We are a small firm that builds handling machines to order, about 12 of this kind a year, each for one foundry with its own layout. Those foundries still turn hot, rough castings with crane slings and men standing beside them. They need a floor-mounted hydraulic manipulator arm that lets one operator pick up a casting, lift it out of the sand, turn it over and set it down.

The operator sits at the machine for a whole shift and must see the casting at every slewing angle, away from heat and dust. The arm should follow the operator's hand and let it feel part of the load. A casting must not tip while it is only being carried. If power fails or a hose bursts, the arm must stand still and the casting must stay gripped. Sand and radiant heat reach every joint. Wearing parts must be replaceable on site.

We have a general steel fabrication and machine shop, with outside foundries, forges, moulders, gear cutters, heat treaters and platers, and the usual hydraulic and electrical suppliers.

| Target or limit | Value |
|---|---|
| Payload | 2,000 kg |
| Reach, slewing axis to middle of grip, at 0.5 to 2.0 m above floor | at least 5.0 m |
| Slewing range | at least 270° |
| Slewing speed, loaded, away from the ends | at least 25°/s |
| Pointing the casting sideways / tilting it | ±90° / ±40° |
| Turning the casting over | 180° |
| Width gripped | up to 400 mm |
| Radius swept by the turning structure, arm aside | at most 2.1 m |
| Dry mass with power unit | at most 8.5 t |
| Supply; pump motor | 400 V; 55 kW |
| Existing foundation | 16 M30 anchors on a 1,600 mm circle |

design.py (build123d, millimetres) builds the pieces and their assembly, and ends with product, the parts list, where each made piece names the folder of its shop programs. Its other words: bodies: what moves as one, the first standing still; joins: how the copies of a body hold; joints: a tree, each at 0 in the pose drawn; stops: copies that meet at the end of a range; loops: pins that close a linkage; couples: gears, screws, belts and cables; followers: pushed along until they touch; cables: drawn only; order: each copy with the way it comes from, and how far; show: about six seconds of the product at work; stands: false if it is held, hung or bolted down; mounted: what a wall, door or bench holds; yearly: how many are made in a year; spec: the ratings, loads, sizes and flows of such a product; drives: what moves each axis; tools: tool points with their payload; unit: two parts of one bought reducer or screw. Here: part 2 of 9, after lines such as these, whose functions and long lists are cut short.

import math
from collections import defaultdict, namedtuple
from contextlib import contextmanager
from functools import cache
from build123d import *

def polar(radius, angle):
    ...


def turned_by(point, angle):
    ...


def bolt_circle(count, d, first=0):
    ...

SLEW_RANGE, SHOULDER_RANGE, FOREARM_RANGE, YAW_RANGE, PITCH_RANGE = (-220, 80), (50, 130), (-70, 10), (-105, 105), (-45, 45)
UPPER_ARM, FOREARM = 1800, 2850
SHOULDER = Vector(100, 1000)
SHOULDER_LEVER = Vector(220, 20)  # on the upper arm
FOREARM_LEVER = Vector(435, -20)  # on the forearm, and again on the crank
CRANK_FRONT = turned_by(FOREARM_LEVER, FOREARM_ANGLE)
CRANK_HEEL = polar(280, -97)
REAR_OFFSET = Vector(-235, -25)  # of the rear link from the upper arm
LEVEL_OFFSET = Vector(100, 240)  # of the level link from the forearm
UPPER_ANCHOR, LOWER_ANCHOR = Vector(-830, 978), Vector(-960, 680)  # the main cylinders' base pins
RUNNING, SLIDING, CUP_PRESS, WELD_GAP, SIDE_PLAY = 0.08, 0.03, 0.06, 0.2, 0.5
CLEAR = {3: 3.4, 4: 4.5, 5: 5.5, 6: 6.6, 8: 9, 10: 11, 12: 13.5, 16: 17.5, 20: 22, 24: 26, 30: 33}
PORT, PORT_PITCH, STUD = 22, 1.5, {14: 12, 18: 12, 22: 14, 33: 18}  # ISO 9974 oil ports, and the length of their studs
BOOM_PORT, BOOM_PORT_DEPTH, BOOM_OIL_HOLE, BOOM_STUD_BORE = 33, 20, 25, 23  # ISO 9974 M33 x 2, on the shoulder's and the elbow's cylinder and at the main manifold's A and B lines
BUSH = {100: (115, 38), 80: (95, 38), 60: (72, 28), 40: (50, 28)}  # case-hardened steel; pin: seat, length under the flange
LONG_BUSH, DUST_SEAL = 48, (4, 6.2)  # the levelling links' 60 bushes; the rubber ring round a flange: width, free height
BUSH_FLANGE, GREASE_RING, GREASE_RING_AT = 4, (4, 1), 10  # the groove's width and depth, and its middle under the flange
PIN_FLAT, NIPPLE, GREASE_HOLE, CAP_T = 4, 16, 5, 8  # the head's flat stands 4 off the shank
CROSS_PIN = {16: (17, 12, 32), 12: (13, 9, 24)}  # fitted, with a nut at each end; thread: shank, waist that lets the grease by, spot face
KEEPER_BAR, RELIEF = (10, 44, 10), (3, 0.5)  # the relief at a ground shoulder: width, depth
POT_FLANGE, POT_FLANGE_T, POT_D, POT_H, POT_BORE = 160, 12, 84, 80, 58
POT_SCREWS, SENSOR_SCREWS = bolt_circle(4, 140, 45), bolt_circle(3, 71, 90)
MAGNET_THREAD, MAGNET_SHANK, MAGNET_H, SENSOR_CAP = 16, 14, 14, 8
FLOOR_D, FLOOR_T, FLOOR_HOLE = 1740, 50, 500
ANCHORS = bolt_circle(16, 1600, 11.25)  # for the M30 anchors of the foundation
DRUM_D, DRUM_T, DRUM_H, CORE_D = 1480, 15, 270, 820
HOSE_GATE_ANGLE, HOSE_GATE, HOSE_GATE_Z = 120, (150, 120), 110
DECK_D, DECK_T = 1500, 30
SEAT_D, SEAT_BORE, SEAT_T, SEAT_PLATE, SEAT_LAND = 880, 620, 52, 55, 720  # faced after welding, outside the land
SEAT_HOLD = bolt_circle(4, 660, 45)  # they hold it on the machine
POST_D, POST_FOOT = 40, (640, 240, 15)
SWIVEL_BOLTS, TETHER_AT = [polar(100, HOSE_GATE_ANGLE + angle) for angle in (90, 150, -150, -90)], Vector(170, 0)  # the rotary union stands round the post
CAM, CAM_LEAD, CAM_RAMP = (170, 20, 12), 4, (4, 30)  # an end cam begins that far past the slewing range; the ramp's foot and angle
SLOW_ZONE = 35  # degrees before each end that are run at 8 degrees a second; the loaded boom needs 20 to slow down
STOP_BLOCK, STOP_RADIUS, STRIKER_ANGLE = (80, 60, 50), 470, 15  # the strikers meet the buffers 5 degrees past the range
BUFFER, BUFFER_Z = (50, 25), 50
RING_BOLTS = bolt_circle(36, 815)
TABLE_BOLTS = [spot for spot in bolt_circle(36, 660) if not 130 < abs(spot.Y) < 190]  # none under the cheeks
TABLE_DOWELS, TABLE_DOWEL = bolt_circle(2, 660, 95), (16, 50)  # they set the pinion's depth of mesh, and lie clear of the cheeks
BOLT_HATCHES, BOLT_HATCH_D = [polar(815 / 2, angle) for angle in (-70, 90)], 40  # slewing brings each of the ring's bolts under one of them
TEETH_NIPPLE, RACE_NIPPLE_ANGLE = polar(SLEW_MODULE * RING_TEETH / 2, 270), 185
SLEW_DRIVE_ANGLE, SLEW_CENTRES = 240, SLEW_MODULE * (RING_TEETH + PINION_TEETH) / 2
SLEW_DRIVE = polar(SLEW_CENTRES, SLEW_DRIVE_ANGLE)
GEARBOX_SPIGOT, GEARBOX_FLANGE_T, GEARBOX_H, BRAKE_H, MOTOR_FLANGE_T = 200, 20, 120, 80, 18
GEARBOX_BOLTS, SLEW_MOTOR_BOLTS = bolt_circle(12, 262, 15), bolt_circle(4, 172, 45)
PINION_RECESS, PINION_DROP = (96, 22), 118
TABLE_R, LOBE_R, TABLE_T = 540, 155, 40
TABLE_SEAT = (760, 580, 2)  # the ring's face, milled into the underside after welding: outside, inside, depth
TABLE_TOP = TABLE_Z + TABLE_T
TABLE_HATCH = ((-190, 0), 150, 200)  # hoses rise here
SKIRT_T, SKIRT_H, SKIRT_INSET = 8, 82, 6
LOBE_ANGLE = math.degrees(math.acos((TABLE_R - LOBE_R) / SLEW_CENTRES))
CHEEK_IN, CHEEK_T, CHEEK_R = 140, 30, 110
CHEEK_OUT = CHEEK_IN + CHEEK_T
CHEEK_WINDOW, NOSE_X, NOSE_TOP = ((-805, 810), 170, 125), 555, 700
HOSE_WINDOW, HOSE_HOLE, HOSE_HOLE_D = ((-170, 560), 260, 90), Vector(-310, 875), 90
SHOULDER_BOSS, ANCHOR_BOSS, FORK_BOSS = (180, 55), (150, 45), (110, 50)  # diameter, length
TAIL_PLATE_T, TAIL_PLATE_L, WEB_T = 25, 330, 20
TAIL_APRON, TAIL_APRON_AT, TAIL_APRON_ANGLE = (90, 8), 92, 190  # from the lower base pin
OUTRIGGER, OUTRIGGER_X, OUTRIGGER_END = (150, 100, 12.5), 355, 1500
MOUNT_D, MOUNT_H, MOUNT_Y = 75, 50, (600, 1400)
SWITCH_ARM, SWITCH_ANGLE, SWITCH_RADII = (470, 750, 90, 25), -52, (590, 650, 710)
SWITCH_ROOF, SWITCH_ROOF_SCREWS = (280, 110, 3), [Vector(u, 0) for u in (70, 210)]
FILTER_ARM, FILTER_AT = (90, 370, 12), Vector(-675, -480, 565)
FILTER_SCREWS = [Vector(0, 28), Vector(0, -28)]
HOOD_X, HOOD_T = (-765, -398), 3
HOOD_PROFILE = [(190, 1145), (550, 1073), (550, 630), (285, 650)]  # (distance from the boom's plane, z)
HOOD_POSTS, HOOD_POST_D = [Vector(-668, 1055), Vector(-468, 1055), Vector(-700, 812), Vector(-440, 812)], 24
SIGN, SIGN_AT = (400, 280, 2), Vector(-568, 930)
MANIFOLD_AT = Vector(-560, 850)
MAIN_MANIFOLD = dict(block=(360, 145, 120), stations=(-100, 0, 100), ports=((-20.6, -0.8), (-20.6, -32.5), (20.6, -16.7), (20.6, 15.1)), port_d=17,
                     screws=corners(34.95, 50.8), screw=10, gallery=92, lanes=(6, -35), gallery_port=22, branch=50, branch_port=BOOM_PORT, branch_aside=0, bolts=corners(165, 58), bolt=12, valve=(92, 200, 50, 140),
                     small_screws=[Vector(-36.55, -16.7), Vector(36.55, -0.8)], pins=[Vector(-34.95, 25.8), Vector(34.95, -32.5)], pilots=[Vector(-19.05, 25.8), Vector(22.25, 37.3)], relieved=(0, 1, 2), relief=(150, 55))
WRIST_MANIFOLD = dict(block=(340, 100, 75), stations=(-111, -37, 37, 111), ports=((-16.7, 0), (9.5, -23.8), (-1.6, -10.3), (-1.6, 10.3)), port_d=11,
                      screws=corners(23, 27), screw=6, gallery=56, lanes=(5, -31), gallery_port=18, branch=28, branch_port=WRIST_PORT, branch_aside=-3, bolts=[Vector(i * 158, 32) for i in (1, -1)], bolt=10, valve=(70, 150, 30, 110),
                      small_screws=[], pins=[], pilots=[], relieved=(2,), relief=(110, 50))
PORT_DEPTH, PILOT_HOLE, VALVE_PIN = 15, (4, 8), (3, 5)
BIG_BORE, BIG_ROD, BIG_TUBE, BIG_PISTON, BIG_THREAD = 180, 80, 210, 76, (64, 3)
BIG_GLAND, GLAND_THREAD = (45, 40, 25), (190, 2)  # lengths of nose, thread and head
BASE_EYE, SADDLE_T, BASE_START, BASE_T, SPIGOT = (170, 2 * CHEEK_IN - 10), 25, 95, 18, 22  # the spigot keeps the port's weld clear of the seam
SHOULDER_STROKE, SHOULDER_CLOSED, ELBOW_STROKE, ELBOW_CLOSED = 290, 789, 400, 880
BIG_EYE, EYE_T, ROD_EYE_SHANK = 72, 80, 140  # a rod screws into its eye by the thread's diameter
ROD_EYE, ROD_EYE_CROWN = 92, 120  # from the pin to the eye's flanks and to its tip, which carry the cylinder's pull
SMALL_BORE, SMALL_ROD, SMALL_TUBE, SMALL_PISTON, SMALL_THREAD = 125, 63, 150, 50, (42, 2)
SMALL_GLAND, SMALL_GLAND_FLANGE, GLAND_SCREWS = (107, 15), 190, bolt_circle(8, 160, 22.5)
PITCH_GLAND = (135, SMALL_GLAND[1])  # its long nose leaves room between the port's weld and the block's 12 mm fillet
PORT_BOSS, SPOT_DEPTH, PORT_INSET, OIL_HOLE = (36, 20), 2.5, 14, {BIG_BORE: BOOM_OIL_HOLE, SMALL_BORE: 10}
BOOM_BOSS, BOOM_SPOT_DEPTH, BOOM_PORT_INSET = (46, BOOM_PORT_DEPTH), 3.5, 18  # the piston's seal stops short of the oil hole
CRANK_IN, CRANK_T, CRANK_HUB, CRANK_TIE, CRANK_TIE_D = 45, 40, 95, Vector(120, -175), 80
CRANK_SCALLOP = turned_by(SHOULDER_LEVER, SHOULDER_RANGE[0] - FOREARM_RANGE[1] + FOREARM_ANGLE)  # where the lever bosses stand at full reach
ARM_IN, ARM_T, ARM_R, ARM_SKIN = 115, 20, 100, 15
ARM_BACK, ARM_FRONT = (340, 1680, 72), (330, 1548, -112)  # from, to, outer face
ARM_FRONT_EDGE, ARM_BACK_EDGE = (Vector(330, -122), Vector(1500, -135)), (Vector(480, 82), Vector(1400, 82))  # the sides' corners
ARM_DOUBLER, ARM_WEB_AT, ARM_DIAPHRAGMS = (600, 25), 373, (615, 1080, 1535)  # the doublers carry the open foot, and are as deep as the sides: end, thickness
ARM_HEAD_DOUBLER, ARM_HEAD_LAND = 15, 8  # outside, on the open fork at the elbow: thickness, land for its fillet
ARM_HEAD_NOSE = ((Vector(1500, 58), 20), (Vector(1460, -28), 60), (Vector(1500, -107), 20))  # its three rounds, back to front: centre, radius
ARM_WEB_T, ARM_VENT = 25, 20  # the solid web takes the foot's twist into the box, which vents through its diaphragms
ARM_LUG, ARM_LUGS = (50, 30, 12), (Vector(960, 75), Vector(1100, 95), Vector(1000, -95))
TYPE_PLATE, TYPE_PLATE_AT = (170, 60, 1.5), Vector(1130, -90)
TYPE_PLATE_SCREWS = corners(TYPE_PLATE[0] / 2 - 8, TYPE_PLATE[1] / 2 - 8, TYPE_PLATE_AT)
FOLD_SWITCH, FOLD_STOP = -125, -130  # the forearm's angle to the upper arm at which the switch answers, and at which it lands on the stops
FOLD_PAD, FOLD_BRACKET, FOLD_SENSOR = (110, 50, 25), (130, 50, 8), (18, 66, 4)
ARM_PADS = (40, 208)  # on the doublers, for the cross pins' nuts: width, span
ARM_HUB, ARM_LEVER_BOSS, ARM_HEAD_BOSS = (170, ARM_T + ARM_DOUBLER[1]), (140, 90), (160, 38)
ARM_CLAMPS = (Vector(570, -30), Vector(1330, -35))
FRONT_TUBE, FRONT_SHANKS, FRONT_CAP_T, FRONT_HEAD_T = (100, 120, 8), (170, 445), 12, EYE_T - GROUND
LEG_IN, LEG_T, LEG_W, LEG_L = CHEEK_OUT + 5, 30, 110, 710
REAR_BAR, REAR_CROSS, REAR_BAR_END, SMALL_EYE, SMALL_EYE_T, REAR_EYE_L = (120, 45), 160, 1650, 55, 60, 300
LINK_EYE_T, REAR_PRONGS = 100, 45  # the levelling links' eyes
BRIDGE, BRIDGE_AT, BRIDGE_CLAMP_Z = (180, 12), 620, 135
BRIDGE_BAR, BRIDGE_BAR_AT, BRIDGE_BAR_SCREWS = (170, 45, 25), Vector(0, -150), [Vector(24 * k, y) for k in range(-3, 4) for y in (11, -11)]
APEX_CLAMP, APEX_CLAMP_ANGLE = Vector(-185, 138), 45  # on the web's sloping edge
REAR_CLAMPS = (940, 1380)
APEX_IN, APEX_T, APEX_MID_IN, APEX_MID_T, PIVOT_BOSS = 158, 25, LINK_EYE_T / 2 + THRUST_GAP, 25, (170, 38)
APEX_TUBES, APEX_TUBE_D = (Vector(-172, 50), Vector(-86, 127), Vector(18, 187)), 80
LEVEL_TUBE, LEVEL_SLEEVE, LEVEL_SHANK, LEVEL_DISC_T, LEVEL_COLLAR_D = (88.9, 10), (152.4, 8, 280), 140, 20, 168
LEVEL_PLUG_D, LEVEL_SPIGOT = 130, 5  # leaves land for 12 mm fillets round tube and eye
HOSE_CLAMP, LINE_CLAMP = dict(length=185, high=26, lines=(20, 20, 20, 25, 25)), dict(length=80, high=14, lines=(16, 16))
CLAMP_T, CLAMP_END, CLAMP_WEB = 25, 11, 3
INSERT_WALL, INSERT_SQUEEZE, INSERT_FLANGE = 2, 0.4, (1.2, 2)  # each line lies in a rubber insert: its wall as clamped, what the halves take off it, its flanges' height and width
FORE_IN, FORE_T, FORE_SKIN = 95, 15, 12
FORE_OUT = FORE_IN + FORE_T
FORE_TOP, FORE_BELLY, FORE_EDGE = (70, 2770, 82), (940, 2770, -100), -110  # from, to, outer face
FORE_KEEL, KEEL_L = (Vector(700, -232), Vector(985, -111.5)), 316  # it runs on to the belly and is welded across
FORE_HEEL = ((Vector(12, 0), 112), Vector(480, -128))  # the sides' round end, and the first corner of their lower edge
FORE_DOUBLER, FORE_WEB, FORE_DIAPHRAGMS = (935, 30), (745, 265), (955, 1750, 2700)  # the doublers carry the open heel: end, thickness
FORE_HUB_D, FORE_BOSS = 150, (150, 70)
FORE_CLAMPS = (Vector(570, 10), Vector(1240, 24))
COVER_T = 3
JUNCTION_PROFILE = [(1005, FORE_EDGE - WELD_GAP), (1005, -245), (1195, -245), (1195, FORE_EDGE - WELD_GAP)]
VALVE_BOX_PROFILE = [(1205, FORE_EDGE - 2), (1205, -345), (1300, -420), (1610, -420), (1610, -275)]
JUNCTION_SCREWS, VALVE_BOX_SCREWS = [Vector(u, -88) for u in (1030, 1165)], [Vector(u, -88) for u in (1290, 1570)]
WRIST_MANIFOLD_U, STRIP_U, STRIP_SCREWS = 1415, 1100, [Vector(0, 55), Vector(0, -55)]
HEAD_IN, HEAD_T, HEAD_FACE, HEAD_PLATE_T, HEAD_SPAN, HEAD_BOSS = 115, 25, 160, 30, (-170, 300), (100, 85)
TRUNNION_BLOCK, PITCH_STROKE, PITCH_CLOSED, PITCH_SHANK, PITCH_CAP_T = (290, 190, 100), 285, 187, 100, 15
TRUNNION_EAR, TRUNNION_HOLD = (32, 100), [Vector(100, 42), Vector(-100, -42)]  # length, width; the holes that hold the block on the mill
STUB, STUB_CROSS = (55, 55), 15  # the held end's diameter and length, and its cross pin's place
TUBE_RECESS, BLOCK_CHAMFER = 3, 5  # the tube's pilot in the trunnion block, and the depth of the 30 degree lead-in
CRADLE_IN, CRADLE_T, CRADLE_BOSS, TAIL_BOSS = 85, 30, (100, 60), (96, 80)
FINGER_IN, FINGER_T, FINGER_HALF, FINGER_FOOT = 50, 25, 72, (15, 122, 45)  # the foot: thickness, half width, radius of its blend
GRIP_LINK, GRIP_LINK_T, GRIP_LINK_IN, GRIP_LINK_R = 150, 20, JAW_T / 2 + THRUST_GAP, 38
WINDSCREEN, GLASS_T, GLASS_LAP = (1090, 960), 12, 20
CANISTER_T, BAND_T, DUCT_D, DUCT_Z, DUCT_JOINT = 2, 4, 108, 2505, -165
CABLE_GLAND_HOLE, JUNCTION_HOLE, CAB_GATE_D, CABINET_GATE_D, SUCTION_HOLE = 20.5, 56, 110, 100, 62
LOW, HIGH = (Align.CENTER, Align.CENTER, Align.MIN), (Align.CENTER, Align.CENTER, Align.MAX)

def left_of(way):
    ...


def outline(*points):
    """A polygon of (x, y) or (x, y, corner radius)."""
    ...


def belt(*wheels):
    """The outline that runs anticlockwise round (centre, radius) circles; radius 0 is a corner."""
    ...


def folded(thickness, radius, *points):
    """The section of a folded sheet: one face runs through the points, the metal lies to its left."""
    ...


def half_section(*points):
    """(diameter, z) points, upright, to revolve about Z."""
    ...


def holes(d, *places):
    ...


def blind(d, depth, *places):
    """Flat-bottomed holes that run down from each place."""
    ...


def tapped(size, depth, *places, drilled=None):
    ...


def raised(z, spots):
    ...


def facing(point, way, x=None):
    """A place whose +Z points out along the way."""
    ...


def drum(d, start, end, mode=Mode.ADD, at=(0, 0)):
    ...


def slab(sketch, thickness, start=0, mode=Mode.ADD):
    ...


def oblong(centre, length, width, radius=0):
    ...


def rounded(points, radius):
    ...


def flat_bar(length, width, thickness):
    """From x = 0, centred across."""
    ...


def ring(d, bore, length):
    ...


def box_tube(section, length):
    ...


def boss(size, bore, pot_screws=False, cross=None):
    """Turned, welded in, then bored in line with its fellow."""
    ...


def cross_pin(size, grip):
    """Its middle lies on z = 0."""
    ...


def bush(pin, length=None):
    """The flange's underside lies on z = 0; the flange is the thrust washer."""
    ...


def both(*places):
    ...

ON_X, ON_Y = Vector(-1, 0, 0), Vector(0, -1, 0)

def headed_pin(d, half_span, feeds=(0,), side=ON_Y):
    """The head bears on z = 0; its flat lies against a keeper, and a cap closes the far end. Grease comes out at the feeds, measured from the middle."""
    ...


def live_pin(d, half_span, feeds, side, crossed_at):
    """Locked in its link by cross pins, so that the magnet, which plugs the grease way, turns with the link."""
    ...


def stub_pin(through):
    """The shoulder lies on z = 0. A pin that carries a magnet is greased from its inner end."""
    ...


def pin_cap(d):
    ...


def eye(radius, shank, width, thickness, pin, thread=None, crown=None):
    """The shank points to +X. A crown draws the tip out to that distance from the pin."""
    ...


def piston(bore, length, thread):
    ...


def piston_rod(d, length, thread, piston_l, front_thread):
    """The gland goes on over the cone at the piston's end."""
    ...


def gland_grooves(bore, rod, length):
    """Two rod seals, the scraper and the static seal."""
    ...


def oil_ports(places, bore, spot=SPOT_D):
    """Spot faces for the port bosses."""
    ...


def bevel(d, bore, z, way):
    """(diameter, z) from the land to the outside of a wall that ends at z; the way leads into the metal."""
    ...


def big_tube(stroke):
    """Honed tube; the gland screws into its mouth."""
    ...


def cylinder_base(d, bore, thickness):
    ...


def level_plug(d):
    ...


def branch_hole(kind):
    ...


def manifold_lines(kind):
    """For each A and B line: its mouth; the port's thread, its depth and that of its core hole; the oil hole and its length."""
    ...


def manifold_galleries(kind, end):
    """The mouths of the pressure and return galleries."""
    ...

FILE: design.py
def manifold(kind):
    (length, width, top), feed_depth = kind["block"], kind["gallery"] + 12
    well_depth = kind["branch"] + 0.7 * max(kind["port_d"], branch_hole(kind))
    with BuildPart() as part:
        Box(length, width, top, align=LOW)
        for station in kind["stations"]:
            for (x, y), depth in zip(kind["ports"], (*2 * [feed_depth], *2 * [well_depth])):
                blind(kind["port_d"], depth, (station + x, y, top))
            with Locations(*[(station + x, y, top - feed_depth) for x, y in kind["ports"][:2]]):
                Cone(0, kind["port_d"] / 2, kind["port_d"] / 2 * math.tan(math.radians(20)), align=HIGH, mode=Mode.SUBTRACT)  # the drill's point
            tapped(kind["screw"], 2 * kind["screw"], *raised(top, [spot + Vector(station, 0) for spot in kind["screws"]]))
            for spot in kind["small_screws"]:
                tapped(6, 18, spot + Vector(station, 0, top))
            for spot in kind["pins"] + kind["pilots"]:
                blind(*PILOT_HOLE, spot + Vector(station, 0, top))
        for end in (1, -1):
            tapped(kind["gallery_port"], PORT_DEPTH, *manifold_galleries(kind, end), drilled=length / 2 + 1)
        for at, size, depth, drilled, hole, reach in manifold_lines(kind):
            tapped(size, depth, at, drilled=drilled)
            blind(hole, reach, at)
            with Locations(at * Pos(0, 0, -reach)):
                Cone(0, hole / 2, hole / 2 * math.tan(math.radians(31)), align=HIGH, mode=Mode.SUBTRACT)  # the drill's point
        holes(CLEAR[kind["bolt"]], *kind["bolts"])
    return part.part


def clamp_screws(kind):
    return [Vector(side * (kind["length"] / 2 - CLAMP_END), 0) for side in (1, -1)]


def clamp_lanes(kind):
    widths = [d + 2 * INSERT_WALL + CLAMP_WEB for d in kind["lines"]]
    return [sum(widths[:k]) + (width - sum(widths)) / 2 for k, width in enumerate(widths)]


def clamp_half(kind):
    with BuildPart() as half:
        slab(oblong((0, kind["high"] / 2), kind["length"], kind["high"]), CLAMP_T)
        for x, d in zip(clamp_lanes(kind), kind["lines"]):
            holes(d + 2 * INSERT_WALL, (x, kind["high"]))
        holes(CLEAR[8], *[facing((spot.X, 0, CLAMP_T / 2), (0, 1, 0)) for spot in clamp_screws(kind)])
    return half.part


def clamp_holes(at):
    return [at + turned_by(spot, 90) for spot in clamp_screws(HOSE_CLAMP)]


def key_place(key, shaft, z):
    """Where the key's underside lies in its shaft, on +X."""
    return Plane((shaft / 2 - 0.6 * key[1], 0, z), x_dir=(0, 0, 1), z_dir=(1, 0, 0)).location


def parallel_key(key):
    with BuildPart() as part:
        with BuildSketch():
            SlotOverall(key[2], key[0])
        extrude(amount=key[1])
    return part.part


def canister(d, high, duct_z=None):
    with BuildPart() as shell:
        add(ring(d, d - 2 * CANISTER_T, high))
        if duct_z:
            blind(DUCT_D + WELD_GAP, d / 2, facing((-d / 2 - 1, 0, duct_z), (-1, 0, 0)))
    return shell.part


def pane(points):
    with BuildPart() as glass:
        slab(rounded(points, 10), GLASS_T)
    return glass.part


# ================================================================ pins, bushes, sensors' pots and clamps
def make_bush_100():
    return bush(100)


def make_bush_80():
    return bush(80)


def make_bush_60():
    return bush(60)


def make_long_bush_60():
    return bush(60, LONG_BUSH)


def make_bush_40():
    return bush(40)


def make_pin_cap_80():
    return pin_cap(80)


def make_pin_cap_60():
    return pin_cap(60)


def make_pin_cap_40():
    return pin_cap(40)


def make_keeper():
    return flat_bar(*KEEPER_BAR)


ANCHOR_FEED, FORK_FEEDS = (BASE_EYE[1] / 2 - BUSH[80][1] - 10,), both(CHEEK_OUT - GREASE_RING_AT)


def make_anchor_pin():
    return headed_pin(80, CHEEK_IN + ANCHOR_BOSS[1], ANCHOR_FEED)


def make_lever_pin():
    return headed_pin(80, CRANK_IN + ARM_LEVER_BOSS[1], side=ON_X)


def make_crank_pin():
    return headed_pin(80, CRANK_IN + CRANK_T)


def make_forearm_pin():
    return headed_pin(80, CRANK_IN + FORE_BOSS[1], side=ON_X)


def make_fork_pin():
    return headed_pin(60, LEG_IN + LEG_T, FORK_FEEDS)


def make_apex_pin():
    return headed_pin(60, APEX_MID_IN + APEX_MID_T)


def make_level_pin():
    return headed_pin(60, HEAD_IN + HEAD_T)


def make_tail_pin():
    return headed_pin(60, CRADLE_IN + CRADLE_T, side=ON_X)


def make_jaw_pin():
    return headed_pin(60, FINGER_IN + FINGER_T)


def make_link_pin():
    return headed_pin(40, GRIP_LINK_IN + GRIP_LINK_T)


SHOULDER_HALF, ELBOW_HALF, WRIST_HALF = CHEEK_IN + SHOULDER_BOSS[1], APEX_IN + PIVOT_BOSS[1], HEAD_IN + PIVOT_BOSS[1]
ARM_HUB_IN, ARM_HUB_CROSS = ARM_IN - ARM_DOUBLER[1], ARM_DOUBLER[1] / 2
# diameter, half length, places and side of the grease holes, places of the cross pins
SHOULDER_PIN = (100, SHOULDER_HALF, both(CRANK_IN + CRANK_T - GREASE_RING_AT, CHEEK_IN + GREASE_RING_AT), ON_Y, both(ARM_HUB_IN + ARM_HUB_CROSS))
ELBOW_PIN = (80, ELBOW_HALF, both(ARM_IN + GREASE_RING_AT, APEX_IN + GREASE_RING_AT), ON_X, (0,))
WRIST_PIN = (80, WRIST_HALF, both(HEAD_IN + GREASE_RING_AT), ON_X, (0,))
CROSS_PINS = {"Shoulder": (16, ARM_PADS[1]), "Forearm": (16, FORE_HUB_D - 2 * SPOT_DEPTH), "Stub": (12, CRADLE_BOSS[0] - 2 * SPOT_DEPTH)}  # thread, span between the nuts


def make_shoulder_cross_pin():
    return cross_pin(*CROSS_PINS["Shoulder"])


def make_forearm_cross_pin():
    return cross_pin(*CROSS_PINS["Forearm"])


def make_stub_cross_pin():
    return cross_pin(*CROSS_PINS["Stub"])


def make_shoulder_pin():
    return live_pin(*SHOULDER_PIN)


def make_elbow_pin():
    return live_pin(*ELBOW_PIN)


def make_wrist_pin():
    return live_pin(*WRIST_PIN)


def make_stub_pin():
    return stub_pin(False)


def make_sensor_stub_pin():
    return stub_pin(True)


def make_port_boss():
    return ring(PORT_BOSS[0], PORT, PORT_BOSS[1])


def make_boom_port_boss():
    return ring(BOOM_BOSS[0], BOOM_PORT, BOOM_BOSS[1])


def make_sensor_pot():
    with BuildPart() as pot:
        revolve(half_section((POT_BORE, 1), (POT_BORE, POT_H - 0.5), (POT_BORE + 1, POT_H), (POT_D, POT_H), (POT_D, POT_FLANGE_T + 2), (POT_D + 4, POT_FLANGE_T), (POT_FLANGE - 2, POT_FLANGE_T),
                             (POT_FLANGE, POT_FLANGE_T - 1), (POT_FLANGE, 0), (118, 0), (116, 1)), Axis.Z)
        holes(CLEAR[8], *POT_SCREWS)
        tapped(5, 12, *raised(POT_H, SENSOR_SCREWS))
    return pot.part


def make_hose_clamp_half():
    return clamp_half(HOSE_CLAMP)


def make_line_clamp_half():
    return clamp_half(LINE_CLAMP)


# ================================================================ base
def make_floor_flange():
    with BuildPart() as flange:
        add(ring(FLOOR_D, FLOOR_HOLE, FLOOR_T))
        holes(CLEAR[30], *ANCHORS)
    return flange.part


def hose_gate(d):
    """From angle, to angle, from z, to z."""
    half = math.degrees(HOSE_GATE[0] / d)
    return HOSE_GATE_ANGLE - half, HOSE_GATE_ANGLE + half, HOSE_GATE_Z - HOSE_GATE[1] / 2, HOSE_GATE_Z + HOSE_GATE[1] / 2


def base_shell(d):
    first, last, low, high = hose_gate(d)
    with BuildPart() as shell:
        add(ring(d, d - 2 * DRUM_T, DRUM_H))
        revolve(Rot(0, 0, first) * half_section((d / 2, low), (d + 2, low), (d + 2, high), (d / 2, high)), Axis.Z, last - first, mode=Mode.SUBTRACT)
    return shell.part


def make_base_drum():
    return base_shell(DRUM_D)


def make_base_core():
    return base_shell(CORE_D)


def make_base_rib():
    return flat_bar((DRUM_D - CORE_D) / 2 - DRUM_T - 0.2, DRUM_H, DRUM_T)


def make_base_deck():
    return ring(DECK_D, SEAT_D + WELD_GAP, DECK_T)


def make_ring_seat():
    with BuildPart() as seat:
        revolve(half_section((SEAT_BORE, 0), (SEAT_D, 0), (SEAT_D, SEAT_T), (SEAT_LAND, SEAT_T), (SEAT_LAND, SEAT_PLATE), (SEAT_BORE, SEAT_PLATE)), Axis.Z)
        holes(CLEAR[8], *SEAT_HOLD)
        tapped(20, 36, *raised(SEAT_T, RING_BOLTS))
    return seat.part


def make_post_foot():
    with BuildPart() as foot:
        slab(oblong((0, 0), *POST_FOOT[:2]), POST_FOOT[2])
        holes(12, *SWIVEL_BOLTS)
    return foot.part


POST_H = TABLE_TOP - FLOOR_T - POST_FOOT[2]


def make_sensor_post():
    with BuildPart() as post:
        drum(POST_D, 0, POST_H)
        tapped(MAGNET_THREAD, 18, (0, 0, POST_H))
    return post.part


RAMP_L = round((CAM[2] - CAM_RAMP[0]) / math.tan(math.radians(CAM_RAMP[1])), 1)
SLOW_CAM_ARC = 360 - (SLEW_RANGE[1] - SLEW_RANGE[0]) + 2 * SLOW_ZONE  # one cam serves both ends


def make_limit_cam():
    (length, width, high), foot = CAM, CAM_RAMP[0]
    with BuildPart() as cam:
        slab(outline((-length / 2, 0), (length / 2, 0), (length / 2, foot), (length / 2 - RAMP_L, high), (RAMP_L - length / 2, high), (-length / 2, foot)), width)
    return cam.part


def slow_cam_blank():
    d, (_, width, high) = 2 * SWITCH_RADII[1], CAM
    with BuildPart() as cam:
        revolve(half_section((d - width, 0), (d + width, 0), (d + width, high), (d - width, high)), Axis.Z, SLOW_CAM_ARC)
    return cam.part


def make_slow_cam():
    _, width, high = CAM
    with BuildPart() as cam:
        add(slow_cam_blank())
        for angle, way in ((0, 1), (SLOW_CAM_ARC, -1)):
            ramp = Plane.YZ.offset(SWITCH_RADII[1]) * outline((0, CAM_RAMP[0]), (way * RAMP_L, high), (0, high))
            extrude(Rot(0, 0, angle) * ramp, width, both=True, mode=Mode.SUBTRACT)
    return cam.part


def make_slew_stop():
    return flat_bar(*STOP_BLOCK)


BUFFER_SEATS = [facing((BUFFER_Z, side * STOP_BLOCK[1] / 2, STOP_BLOCK[2] / 2), (0, side, 0)) for side in (1, -1)]


def make_buffer_block():
    with BuildPart() as stop:
        add(flat_bar(*STOP_BLOCK))
        tapped(10, 18, *BUFFER_SEATS)
    return stop.part


# ================================================================ turret
def make_turntable(faced=True):
    with BuildPart() as table:
        slab(belt(((0, 0), TABLE_R), (SLEW_DRIVE, LOBE_R)), TABLE_T)
        slab(oblong(*TABLE_HATCH, 40), TABLE_T, mode=Mode.SUBTRACT)
        if faced:
            add(ring(*TABLE_SEAT), mode=Mode.SUBTRACT)
        holes(POST_D + 10, (0, 0))
        holes(GEARBOX_SPIGOT, SLEW_DRIVE)
        holes(CLEAR[20], *TABLE_BOLTS)
        holes(TABLE_DOWEL[0], *TABLE_DOWELS)
        holes(BOLT_HATCH_D, *BOLT_HATCHES)
        holes(CLEAR[12], TETHER_AT)
        tapped(NIPPLE, 12, *raised(TABLE_T, [TEETH_NIPPLE]), drilled=TABLE_T)
        holes(12, *[SLEW_DRIVE + turned_by(spot, SLEW_DRIVE_ANGLE) for spot in GEARBOX_BOLTS])
        tapped(8, 16, *raised(TABLE_T, POT_SCREWS))
    return table.part


def make_skirt():
    radius = TABLE_R - SKIRT_INSET
    with BuildPart() as skirt:
        revolve(half_section((2 * (radius - SKIRT_T), 0), (2 * radius, 0), (2 * radius, SKIRT_H), (2 * (radius - SKIRT_T), SKIRT_H)), Axis.Z, 360 - 2 * LOBE_ANGLE)
    return skirt.part


def make_lobe_skirt():
    radius = TABLE_R - SKIRT_INSET
    with BuildPart() as skirt:
        slab(folded(SKIRT_T, LOBE_R - SKIRT_INSET - SKIRT_T, polar(radius, -LOBE_ANGLE), (radius / math.cos(math.radians(LOBE_ANGLE)), 0), polar(radius, LOBE_ANGLE)), SKIRT_H)
    return skirt.part


def manifold_bolts():
    return [MANIFOLD_AT + turned_by(spot, 90) for spot in MAIN_MANIFOLD["bolts"]]


def cheek(with_manifold):
    with BuildPart() as plate:
        slab(belt((LOWER_ANCHOR, CHEEK_R), ((-660, TABLE_TOP), 0), ((NOSE_X, TABLE_TOP), 0), ((NOSE_X - 60, NOSE_TOP - 60), 60), ((330, NOSE_TOP), 0), (SHOULDER, CHEEK_R),
                  ((-60, 1065), 0), (UPPER_ANCHOR, CHEEK_R)), CHEEK_T)
        for window in (CHEEK_WINDOW, HOSE_WINDOW):
            slab(oblong(*window, 25), CHEEK_T, mode=Mode.SUBTRACT)
        holes(ANCHOR_BOSS[0] + WELD_GAP, UPPER_ANCHOR, LOWER_ANCHOR)
        holes(SHOULDER_BOSS[0] + WELD_GAP, SHOULDER)
        holes(FORK_BOSS[0] + WELD_GAP, SHOULDER + REAR_OFFSET)
        holes(130, SHOULDER + CRANK_HEEL)  # the crank's pin goes in here
        if with_manifold:
            holes(MAIN_MANIFOLD["bolt"], *manifold_bolts())
            holes(HOSE_HOLE_D, HOSE_HOLE)
    return plate.part


def make_near_cheek():
    return cheek(True)


def make_far_cheek():
    return cheek(False)


def make_shoulder_boss():
    return boss(SHOULDER_BOSS, BUSH[100][0], pot_screws=True)


def make_anchor_boss():
    return boss(ANCHOR_BOSS, 80)


def make_fork_boss():
    return boss(FORK_BOSS, BUSH[60][0])


TAIL_EYE = Vector(TAIL_PLATE_L / 2, 0)


def make_tail_plate():
    with BuildPart() as plate:
        add(flat_bar(TAIL_PLATE_L, 2 * CHEEK_OUT - 20, TAIL_PLATE_T))
        holes(20, TAIL_EYE)
    return plate.part


def make_tail_apron():
    return flat_bar(TAIL_APRON[0], 2 * CHEEK_IN, TAIL_APRON[1])


def make_nose_web():
    return flat_bar(NOSE_TOP - 30 - TABLE_TOP, 2 * CHEEK_IN, WEB_T)


def make_middle_web():
    return flat_bar(80, 2 * CHEEK_IN, WEB_T)


def make_outrigger():
    with BuildPart() as beam:
        add(box_tube(OUTRIGGER, OUTRIGGER_END - CHEEK_OUT))
        blind(12, OUTRIGGER[2] + 1, *[facing((0, OUTRIGGER[1] / 2, y - CHEEK_OUT), (0, 1, 0)) for y in MOUNT_Y])
    return beam.part


def switch_screws():
    return [Vector(radius - SWITCH_ARM[0], y) for radius in SWITCH_RADII for y in (14, -14)]


def make_switch_arm():
    start, end, width, thickness = SWITCH_ARM
    with BuildPart() as arm:
        slab(oblong(((end - start) / 2, 0), end - start, width, 8), thickness)
        holes(CLEAR[6], *switch_screws())
        holes(8, *SWITCH_ROOF_SCREWS)
    return arm.part


def make_switch_roof():
    length, width, thickness = SWITCH_ROOF
    with BuildPart() as roof:
        slab(oblong((length / 2, 0), length, width, 8), thickness)
        holes(CLEAR[8], *SWITCH_ROOF_SCREWS)
    return roof.part


def make_filter_arm():
    width, length, thickness = FILTER_ARM
    with BuildPart() as arm:
        slab(oblong((0, -FILTER_AT.Y - CHEEK_OUT - length / 2), width, length), thickness)
        holes(CLEAR[10], *FILTER_SCREWS)
    return arm.part


HOOD_FACE = HOOD_PROFILE[1][0]
HOOD_POST_L = HOOD_FACE - HOOD_T - CHEEK_OUT

def make_hood_post():
    with BuildPart() as post:
        drum(HOOD_POST_D, 0, HOOD_POST_L)
        tapped(8, 18, (0, 0, HOOD_POST_L))
    return post.part


def make_valve_hood():
    with BuildPart() as hood:
        slab(folded(HOOD_T, HOOD_T, *HOOD_PROFILE[::-1]), HOOD_X[1] - HOOD_X[0] - 2 * HOOD_T)
        holes(CLEAR[8], *[facing((HOOD_FACE, spot.Y, HOOD_X[1] - HOOD_T - spot.X), (1, 0, 0)) for spot in HOOD_POSTS])
    return hood.part


def make_hood_end():
    inner, lower = HOOD_PROFILE[0][0], HOOD_PROFILE[-1][0]
    with BuildPart() as end:
        slab(outline(HOOD_PROFILE[-1], *[(*p, 2 * HOOD_T) for p in HOOD_PROFILE[2:0:-1]], HOOD_PROFILE[0], (inner, 1020), (lower, 990, 20)), HOOD_T)
    return end.part


def make_warning_sign():
    with BuildPart() as sign:
        slab(oblong(SIGN_AT, *SIGN[:2], 4), SIGN[2])
        holes(CLEAR[8], *HOOD_POSTS)
    return sign.part


def make_main_manifold():
    return manifold(MAIN_MANIFOLD)


def make_pinion_washer():
    return ring(PINION_RECESS[0] - 6, CLEAR[16], CAP_T)


# ================================================================ cylinders
def make_base_eye():
    return boss(BASE_EYE, BUSH[80][0])


def make_saddle():
    with BuildPart() as saddle:
        slab(oblong(((BASE_START + 40) / 2, 0), BASE_START - 40, 136), SADDLE_T)
        holes(BASE_EYE[0], (0, 0))
    return saddle.part


def make_cylinder_base():
    return cylinder_base(BIG_TUBE, BIG_BORE, BASE_T)


def make_shoulder_tube():
    return big_tube(SHOULDER_STROKE)


def make_elbow_tube():
    return big_tube(ELBOW_STROKE)


def big_rod_length(closed_length):
    return closed_length - BASE_START - BASE_T - SPIGOT - ROD_EYE_SHANK + BIG_THREAD[0]


def make_shoulder_rod():
    return piston_rod(BIG_ROD, big_rod_length(SHOULDER_CLOSED), BIG_THREAD, BIG_PISTON, BIG_THREAD[0])


def make_elbow_rod():
    return piston_rod(BIG_ROD, big_rod_length(ELBOW_CLOSED), BIG_THREAD, BIG_PISTON, BIG_THREAD[0])


def make_rod_eye():
    return eye(ROD_EYE, ROD_EYE_SHANK, 100, EYE_T, 80, BIG_THREAD, ROD_EYE_CROWN)


def make_piston_180():
    return piston(BIG_BORE, BIG_PISTON, BIG_THREAD)


def make_gland_180():
    nose, neck, length = BIG_GLAND[0], sum(BIG_GLAND[:2]), sum(BIG_GLAND)
    d, pitch = GLAND_THREAD
    with BuildPart() as gland:
        revolve(half_section((BIG_ROD + 2, 0), (BIG_BORE - 2, 0), (BIG_BORE - 0.1, 3), (BIG_BORE - 0.1, nose), (d - 2 * pitch, nose), (d, nose + pitch), (d, neck - 5), (d - 2 * pitch, neck - 5),
                             (d - 2 * pitch, neck), (BIG_TUBE, neck), (BIG_TUBE, length - 4), (BIG_TUBE - 8, length), (BIG_ROD, length), (BIG_ROD, 2)), Axis.Z)
        gland_grooves(BIG_BORE, BIG_ROD, length)
        blind(12, 12, *[facing(spot + Vector(0, 0, neck + 11), spot) for spot in bolt_circle(4, BIG_TUBE, 45)])  # for the hook spanner
    return gland.part


def make_piston_125():
    return piston(SMALL_BORE, SMALL_PISTON, SMALL_THREAD)


def bolted_gland(nose, flange):
    length = nose + flange
    with BuildPart() as gland:
        revolve(half_section((SMALL_ROD + 2, 0), (SMALL_BORE - 2, 0), (SMALL_BORE - 0.1, 3), (SMALL_BORE - 0.1, nose), (SMALL_GLAND_FLANGE - 0.1, nose), (SMALL_GLAND_FLANGE - 0.1, length - 1),
                             (SMALL_GLAND_FLANGE - 2, length), (SMALL_ROD, length), (SMALL_ROD, 2)), Axis.Z)
        gland_grooves(SMALL_BORE, SMALL_ROD, length)
        holes(CLEAR[12], *GLAND_SCREWS)
    return gland.part


def make_gland_125():
    return bolted_gland(*SMALL_GLAND)


def make_pitch_gland():
    return bolted_gland(*PITCH_GLAND)


TRUNNION_CROSSES = [Vector(x, 0, TRUNNION_BLOCK[2] / 2) for x in both(TRUNNION_BLOCK[0] / 2 - STUB_CROSS)]


def make_trunnion_block():
    (length, width, high), (ear, wide), (shank, _, spot) = TRUNNION_BLOCK, TRUNNION_EAR, CROSS_PIN[12]
    quarter = [(length / 2, wide / 2), (length / 2 - ear, wide / 2), (70, width / 2)]
    half = quarter + [(-x, y) for x, y in quarter[::-1]]
    with BuildPart() as part:
        slab(outline(*half, *[(-x, -y) for x, y in half]), high)
        holes(SMALL_BORE, (0, 0))
        blind(SMALL_TUBE + WELD_GAP, TUBE_RECESS, facing((0, 0, 0), (0, 0, -1)))
        revolve(half_section((0, high - BLOCK_CHAMFER), (SMALL_BORE, high - BLOCK_CHAMFER), (SMALL_BORE + 2 * BLOCK_CHAMFER * math.tan(math.radians(30)), high), (0, high)), Axis.Z, mode=Mode.SUBTRACT)
        blind(STUB[0], STUB[1] + 2, *[facing((side * length / 2, 0, high / 2), (side, 0, 0)) for side in (1, -1)])
        holes(shank, *[facing(at, (0, 1, 0)) for at in TRUNNION_CROSSES])
        blind(spot, SPOT_DEPTH, *[facing(at + Vector(0, y), (0, y, 0)) for at in TRUNNION_CROSSES for y in both(wide / 2)])
        holes(CLEAR[8], *TRUNNION_HOLD)
        tapped(12, 22, *raised(high, GLAND_SCREWS))
    return part.part


PITCH_TUBE_END = TRUNNION_BLOCK[2] - TUBE_RECESS  # under the block's top
PITCH_GLAND_END = PITCH_GLAND[0] - PITCH_TUBE_END
PITCH_TUBE_L = SPIGOT + SMALL_PISTON + PITCH_STROKE + PITCH_GLAND_END
PITCH_PORTS = [facing((0, SMALL_TUBE / 2 - SPOT_DEPTH, z), (0, 1, 0), (0, 0, 1)) for z in (SPIGOT + PORT_INSET, PITCH_TUBE_L - PITCH_GLAND_END - PORT_INSET)]
PITCH_ROD_L = PITCH_CLOSED - PITCH_SHANK + SMALL_THREAD[0] + PITCH_TUBE_END - TRUNNION_BLOCK[2] / 2 + PITCH_TUBE_L - SPIGOT


def make_pitch_tube():
    with BuildPart() as tube:
        revolve(half_section((SMALL_BORE, 0), *bevel(SMALL_TUBE, SMALL_BORE, 0, 1), (SMALL_TUBE, PITCH_TUBE_L), (SMALL_BORE, PITCH_TUBE_L)), Axis.Z)
        oil_ports(PITCH_PORTS, SMALL_BORE)
    return tube.part


def make_pitch_cap():
    return cylinder_base(SMALL_TUBE, SMALL_BORE, PITCH_CAP_T)


def make_pitch_rod():
    return piston_rod(SMALL_ROD, PITCH_ROD_L, SMALL_THREAD, SMALL_PISTON, SMALL_THREAD[0])


def make_pitch_eye():
    return eye(SMALL_EYE, PITCH_SHANK, 76, SMALL_EYE_T, 60, SMALL_THREAD)


# ================================================================ crank and upper arm
def make_crank_plate():
    with BuildPart() as plate:
        slab(belt(((0, 0), CRANK_HUB), (CRANK_HEEL, BIG_EYE), (CRANK_FRONT, BIG_EYE)), CRANK_T)
        holes(BUSH[100][0], (0, 0))
        holes(80, CRANK_HEEL, CRANK_FRONT)
        holes(CRANK_TIE_D + WELD_GAP, CRANK_TIE)
        holes(ARM_LEVER_BOSS[0] + 40, CRANK_SCALLOP)
    return plate.part


def make_crank_tie():
    return ring(CRANK_TIE_D, 0, 2 * (CRANK_IN + CRANK_T) - 20)


def arm_side(with_clamps):
    with BuildPart() as side:
        slab(belt(((0, 0), ARM_R), *[(spot, 0) for spot in ARM_FRONT_EDGE], ((UPPER_ARM, 0), ARM_R), *[(spot, 0) for spot in ARM_BACK_EDGE[::-1]], (SHOULDER_LEVER, ARM_R - 4)), ARM_T)
        holes(ARM_HUB[0] + WELD_GAP, (0, 0))
        holes(ARM_LEVER_BOSS[0] + WELD_GAP, SHOULDER_LEVER)
        holes(ARM_HEAD_BOSS[0] + WELD_GAP, (UPPER_ARM, 0))
        if with_clamps:
            holes(8, *[spot for at in ARM_CLAMPS for spot in clamp_holes(at)])
            tapped(4, 8, *raised(ARM_T, TYPE_PLATE_SCREWS))
    return side.part


def make_upper_arm_near_side():
    return arm_side(True)


def make_upper_arm_far_side():
    return arm_side(False)


def make_upper_arm_doubler():
    (end, thickness), back, front = ARM_DOUBLER, ARM_BACK_EDGE[0], ARM_FRONT_EDGE[0]
    with BuildPart() as plate:
        slab(belt(((0, 0), ARM_R), (front, 0), ((end, front.Y), 0), ((end, back.Y), 0), (back, 0), (SHOULDER_LEVER, ARM_R - 4)), thickness)
        slab(oblong((0, 0), *ARM_PADS), thickness)
        holes(ARM_HUB[0] + WELD_GAP, (0, 0))
        holes(ARM_LEVER_BOSS[0] + WELD_GAP, SHOULDER_LEVER)
        holes(CLEAR[16], facing((0, 0, ARM_HUB_CROSS), (0, 1, 0)))
    return plate.part


def make_elbow_doubler():
    with BuildPart() as plate:
        slab(belt(*ARM_HEAD_NOSE, ((UPPER_ARM, 0), ARM_R - ARM_HEAD_LAND)), ARM_HEAD_DOUBLER)
        holes(ARM_HEAD_BOSS[0] + WELD_GAP, (UPPER_ARM, 0))
    return plate.part


def make_upper_arm_web():
    return flat_bar(ARM_BACK[2] - ARM_FRONT[2] - 2 * ARM_SKIN, 2 * ARM_HUB_IN, ARM_WEB_T)


def make_upper_arm_lug():
    length, high, thickness = ARM_LUG
    with BuildPart() as lug:
        slab(outline((0, 0), (length, 0), (length, 12), (12, 12, 4), (12, high), (0, high)), thickness)
    return lug.part


def make_type_plate():
    with BuildPart() as plate:
        slab(oblong(TYPE_PLATE_AT, *TYPE_PLATE[:2], 3), TYPE_PLATE[2])
        holes(CLEAR[4], *TYPE_PLATE_SCREWS)
    return plate.part


def forearm_edge(u, fold):
    """A point of the forearm's lower edge, as the upper arm sees it at that fold."""
    (centre, radius), corner = FORE_HEEL
    way = corner - centre
    slope = math.atan2(way.Y, way.X) + math.asin(radius / way.length)
    return Vector(UPPER_ARM, 0) + turned_by((u, corner.Y + (u - corner.X) * math.tan(slope)), fold)


def make_fold_stop():
    """Stands on the upper arm's front; the forearm's side lands flat on its slope."""
    (length, high, thickness), near, far = FOLD_PAD, forearm_edge(200, FOLD_STOP), forearm_edge(300, FOLD_STOP)
    toe, tip = (near + (far - near) * ((v - near.Y) / (far.Y - near.Y)) for v in (ARM_FRONT[2] - 5, ARM_FRONT[2] - high))
    with BuildPart() as stop:
        slab(outline((toe.X, ARM_FRONT[2]), (toe.X - length, ARM_FRONT[2]), (toe.X - length, ARM_FRONT[2] - 12), tip - Vector(15, 0), tip, toe), thickness)
    return stop.part


def make_fold_bracket():
    length, width, thickness = FOLD_BRACKET
    with BuildPart() as bracket:
        slab(oblong((0, (length - width) / 2), width, length, 8), thickness)
        holes(FOLD_SENSOR[0] + 0.5, (0, 0))
    return bracket.part


def arm_skin(start, end, _):
    """Its tongue lies between the doublers."""
    tongue = ARM_DOUBLER[0] - start
    edge = [(0, ARM_HUB_IN), (tongue, ARM_HUB_IN), (tongue, ARM_IN), (end - start, ARM_IN)]
    with BuildPart() as skin:
        slab(outline(*[(x, -y) for x, y in edge], *edge[::-1]), ARM_SKIN)
    return skin.part


def make_upper_arm_back():
    return arm_skin(*ARM_BACK)


def make_upper_arm_front():
    return arm_skin(*ARM_FRONT)


def diaphragm(height, width, thickness, hole=70):
    with BuildPart() as plate:
        add(flat_bar(height, width, thickness))
        holes(hole, (height / 2, 0))
    return plate.part


def make_upper_arm_diaphragm():
    return diaphragm(ARM_BACK[2] - ARM_FRONT[2] - 2 * ARM_SKIN, 2 * ARM_IN, ARM_SKIN, ARM_VENT)


def make_upper_arm_hub():
    return boss(ARM_HUB, 100, cross=(16, ARM_HUB_CROSS))


def make_lever_boss():
    return boss(ARM_LEVER_BOSS, 80)


def make_elbow_boss():
    return boss(ARM_HEAD_BOSS, BUSH[80][0])


# ================================================================ links and apex
FRONT_TUBE_L = UPPER_ARM - sum(FRONT_SHANKS) - 2 * FRONT_CAP_T


def make_front_link_tube():
    return box_tube((FRONT_TUBE[1], FRONT_TUBE[0], FRONT_TUBE[2]), FRONT_TUBE_L)


def make_front_link_cap():
    with BuildPart() as cap:
        slab(oblong((0, 0), FRONT_TUBE[1] + 6, FRONT_TUBE[0] + 12, 8), FRONT_CAP_T)
        holes(12, (50, 0))  # vent
    return cap.part


def make_front_link_foot():
    return eye(BIG_EYE, FRONT_SHANKS[0], 90, EYE_T, 80)


def make_front_link_head():
    return eye(BIG_EYE, FRONT_SHANKS[1], 104, FRONT_HEAD_T, 80)


def make_fork_leg():
    with BuildPart() as leg:
        slab(belt(((0, 0), LEG_W / 2), ((LEG_L, -LEG_W / 2), 0), ((LEG_L, LEG_W / 2), 0)), LEG_T)
        holes(60, (0, 0))
    return leg.part


def make_rear_link_bar():
    half, start = REAR_BAR[0] / 2, LEG_L - REAR_CROSS
    with BuildPart() as bar:
        slab(outline((start, -LEG_IN), (LEG_L, -LEG_IN), (LEG_L, -half, 50), (REAR_BAR_END, -half), (REAR_BAR_END, half), (LEG_L, half, 50), (LEG_L, LEG_IN), (start, LEG_IN)), REAR_BAR[1])
        tapped(8, 16, *raised(REAR_BAR[1], [Vector(u, spot.X) for u in REAR_CLAMPS for spot in clamp_screws(LINE_CLAMP)]))
    return bar.part


def make_rear_link_eye():
    slot, half = UPPER_ARM - REAR_BAR_END, REAR_BAR[1] / 2 + WELD_GAP / 2
    with BuildPart() as part:
        slab(belt(((0, 0), SMALL_EYE), ((REAR_EYE_L, -REAR_PRONGS), 0), ((REAR_EYE_L, -half), 0), ((slot, -half), 0), ((slot, half), 0), ((REAR_EYE_L, half), 0), ((REAR_EYE_L, REAR_PRONGS), 0)), LINK_EYE_T)
        holes(BUSH[60][0], (0, 0))
    return part.part


def make_fork_bridge():
    with BuildPart() as bridge:
        slab(oblong((0, 0), BRIDGE[0], 2 * (LEG_IN + LEG_T) - 20, 6), BRIDGE[1])
        holes(8, *[Vector(spot.X, BRIDGE_CLAMP_Z) for spot in clamp_screws(LINE_CLAMP)])
        holes(6, *[BRIDGE_BAR_AT + spot for spot in BRIDGE_BAR_SCREWS])
    return bridge.part


def make_bridge_bar():
    with BuildPart() as bar:
        slab(oblong((0, 0), *BRIDGE_BAR[:2], 3), BRIDGE_BAR[2])
        holes(CLEAR[6], *BRIDGE_BAR_SCREWS)
    return bar.part


def make_apex_side():
    with BuildPart() as side:
        slab(belt((APEX_TUBES[0], 52), ((5, -8), 112), (APEX_TUBES[2], 54), (APEX_TUBES[1], 54)), APEX_T)
        holes(PIVOT_BOSS[0] + WELD_GAP, (0, 0))
        holes(APEX_TUBE_D + WELD_GAP, *APEX_TUBES)
    return side.part


APEX_CLAMP_SEAT = facing(APEX_CLAMP + Vector(0, 0, APEX_MID_T / 2), polar(1, APEX_CLAMP_ANGLE + 90), polar(1, APEX_CLAMP_ANGLE))


def make_apex_web():
    with BuildPart() as web:
        slab(outline((-335, -12, 25), (-283, -118, 25), (-185, -100, 40), (-118, 40), (-50, 108), (70, 125), (200, 205, 40), (140, 330, 40), (35, 310, 40), (-135, 188, 60)), APEX_MID_T)
        holes(60, REAR_OFFSET, LEVEL_OFFSET)
        holes(APEX_TUBE_D + WELD_GAP, APEX_TUBES[0], APEX_TUBES[2])
        slab(belt((APEX_TUBES[1], APEX_TUBE_D / 2 + WELD_GAP / 2), (APEX_TUBES[1] * 0.6, APEX_TUBE_D / 2 + WELD_GAP / 2)), APEX_MID_T, mode=Mode.SUBTRACT)
        tapped(8, 16, *[APEX_CLAMP_SEAT * Pos(spot) for spot in clamp_screws(LINE_CLAMP)])
    return web.part


def make_apex_tie():
    return ring(APEX_TUBE_D, 0, 2 * (APEX_IN + APEX_T) + 8)


def make_pivot_boss():
    return boss(PIVOT_BOSS, BUSH[80][0], pot_screws=True)


LEVEL_TUBE_L = FOREARM - 2 * (LEVEL_SHANK + LEVEL_DISC_T)


def make_level_tube():
    return ring(LEVEL_TUBE[0], LEVEL_TUBE[0] - 2 * LEVEL_TUBE[1], LEVEL_TUBE_L)


def make_level_sleeve():
    return ring(LEVEL_SLEEVE[0], LEVEL_SLEEVE[0] - 2 * LEVEL_SLEEVE[1], LEVEL_SLEEVE[2])


def make_level_collar():
    return ring(LEVEL_COLLAR_D, LEVEL_TUBE[0] + WELD_GAP, LEVEL_DISC_T)


def make_level_plug():
    return level_plug(LEVEL_PLUG_D)


def make_sleeve_end():
    return level_plug(LEVEL_SLEEVE[0])


def make_level_eye():
    return eye(SMALL_EYE, LEVEL_SHANK, 60, LINK_EYE_T, 60)


# ================================================================ forearm
def forearm_side(with_clamps):
    with BuildPart() as side:
        slab(belt(FORE_HEEL[0], (FORE_HEEL[1], 0), ((685, -243), 0), ((880, -190), 0), ((1000, FORE_EDGE), 0), ((FOREARM, -12), 98), ((1915, 94), 0), ((1915, 125), 0)), FORE_T)
        holes(FORE_HUB_D + WELD_GAP, (0, 0), (FOREARM, 0))
        holes(FORE_BOSS[0] + WELD_GAP, FOREARM_LEVER)
        holes(8, *JUNCTION_SCREWS, *VALVE_BOX_SCREWS)
        if with_clamps:
            holes(8, *[spot for at in FORE_CLAMPS for spot in clamp_holes(at)])
    return side.part


def make_forearm_near_side():
    return forearm_side(True)


def make_forearm_far_side():
    return forearm_side(False)


KEEL_WAY = (FORE_KEEL[1] - FORE_KEEL[0]).normalized()
KEEL_TOP = FORE_KEEL[0] + left_of(KEEL_WAY) * FORE_SKIN
KEEL_LAND_AT = (FORE_BELLY[2] - KEEL_TOP.Y) / KEEL_WAY.Y


def make_forearm_doubler():
    (end, thickness), top = FORE_DOUBLER, FORE_TOP[2] - FORE_SKIN
    with BuildPart() as plate:
        slab(belt(((0, 0), 95), (FORE_HEEL[1], 0), (KEEL_TOP - KEEL_WAY * 25, 0), (KEEL_TOP + KEEL_WAY * ((end - KEEL_TOP.X) / KEEL_WAY.X), 0), ((end, top), 0), ((FORE_TOP[0], top), 0)), thickness)
        holes(FORE_HUB_D + WELD_GAP, (0, 0))
        holes(FORE_BOSS[0] + WELD_GAP, FOREARM_LEVER)
    return plate.part


def make_forearm_web():
    return diaphragm(FORE_WEB[1], 2 * (FORE_IN - FORE_DOUBLER[1]), FORE_SKIN)


def make_forearm_top():
    return flat_bar(FORE_TOP[1] - FORE_TOP[0], 2 * FORE_IN, FORE_SKIN)


def make_forearm_belly():
    with BuildPart() as belly:
        add(flat_bar(FORE_BELLY[1] - FORE_BELLY[0], 2 * FORE_IN, FORE_SKIN))
        holes(WRIST_MANIFOLD["bolt"], *[Vector(WRIST_MANIFOLD_U - FORE_BELLY[0] + spot.X, -spot.Y) for spot in WRIST_MANIFOLD["bolts"]])
        holes(4, *[spot + Vector(STRIP_U - FORE_BELLY[0], 0) for spot in STRIP_SCREWS])
    return belly.part


def keel_blank():
    return flat_bar(KEEL_L, 2 * FORE_IN, FORE_SKIN)


def make_forearm_keel():
    """The land on its end lies flat on the belly."""
    with BuildPart() as keel:
        add(keel_blank())
        split(bisect_by=Plane((KEEL_LAND_AT, 0, FORE_SKIN), z_dir=(KEEL_WAY.Y, 0, KEEL_WAY.X)), keep=Keep.BOTTOM)
    return keel.part


def make_forearm_diaphragm():
    return diaphragm(FORE_TOP[2] - FORE_BELLY[2] - 2 * FORE_SKIN, 2 * FORE_IN, FORE_SKIN)


def make_forearm_hub():
    return boss((FORE_HUB_D, 2 * FORE_OUT), 80, cross=(16, FORE_OUT, FORE_HUB_D))


def make_forearm_boss():
    return boss(FORE_BOSS, 80)


def under_box(profile):
    with BuildPart() as wrap:
        slab(folded(COVER_T, COVER_T, *profile), 2 * FORE_OUT)
    return wrap.part


def under_box_side(profile, screws):
    top, first, last = screws[0].Y + 18, profile[0][0], profile[-1][0]
    with BuildPart() as side:
        slab(outline((first, top), *[(*p, 2 * COVER_T) for p in profile[1:-1]], (last, top)), COVER_T)
        holes(CLEAR[8], *screws)
    return side.part


JUNCTION_GATE = facing((JUNCTION_PROFILE[0][0], -170, FORE_OUT + 55), (-1, 0, 0))


def make_junction_box():
    with BuildPart() as wrap:
        add(under_box(JUNCTION_PROFILE))
        blind(JUNCTION_HOLE, COVER_T, JUNCTION_GATE)
    return wrap.part


def make_junction_box_side():
    return under_box_side(JUNCTION_PROFILE, JUNCTION_SCREWS)


def make_valve_box():
    return under_box(VALVE_BOX_PROFILE)


VALVE_BOX_GATE, PLUG_SCREWS = Vector(1450, -150), [Vector(46, 0), Vector(-46, 0)]


def make_valve_box_far_side():
    return under_box_side(VALVE_BOX_PROFILE, VALVE_BOX_SCREWS)


def make_valve_box_near_side():
    with BuildPart() as side:
        add(make_valve_box_far_side())
        slab(oblong(VALVE_BOX_GATE, 60, 30, 6), COVER_T, mode=Mode.SUBTRACT)
        holes(CLEAR[5], *[VALVE_BOX_GATE + spot for spot in PLUG_SCREWS])
    return side.part
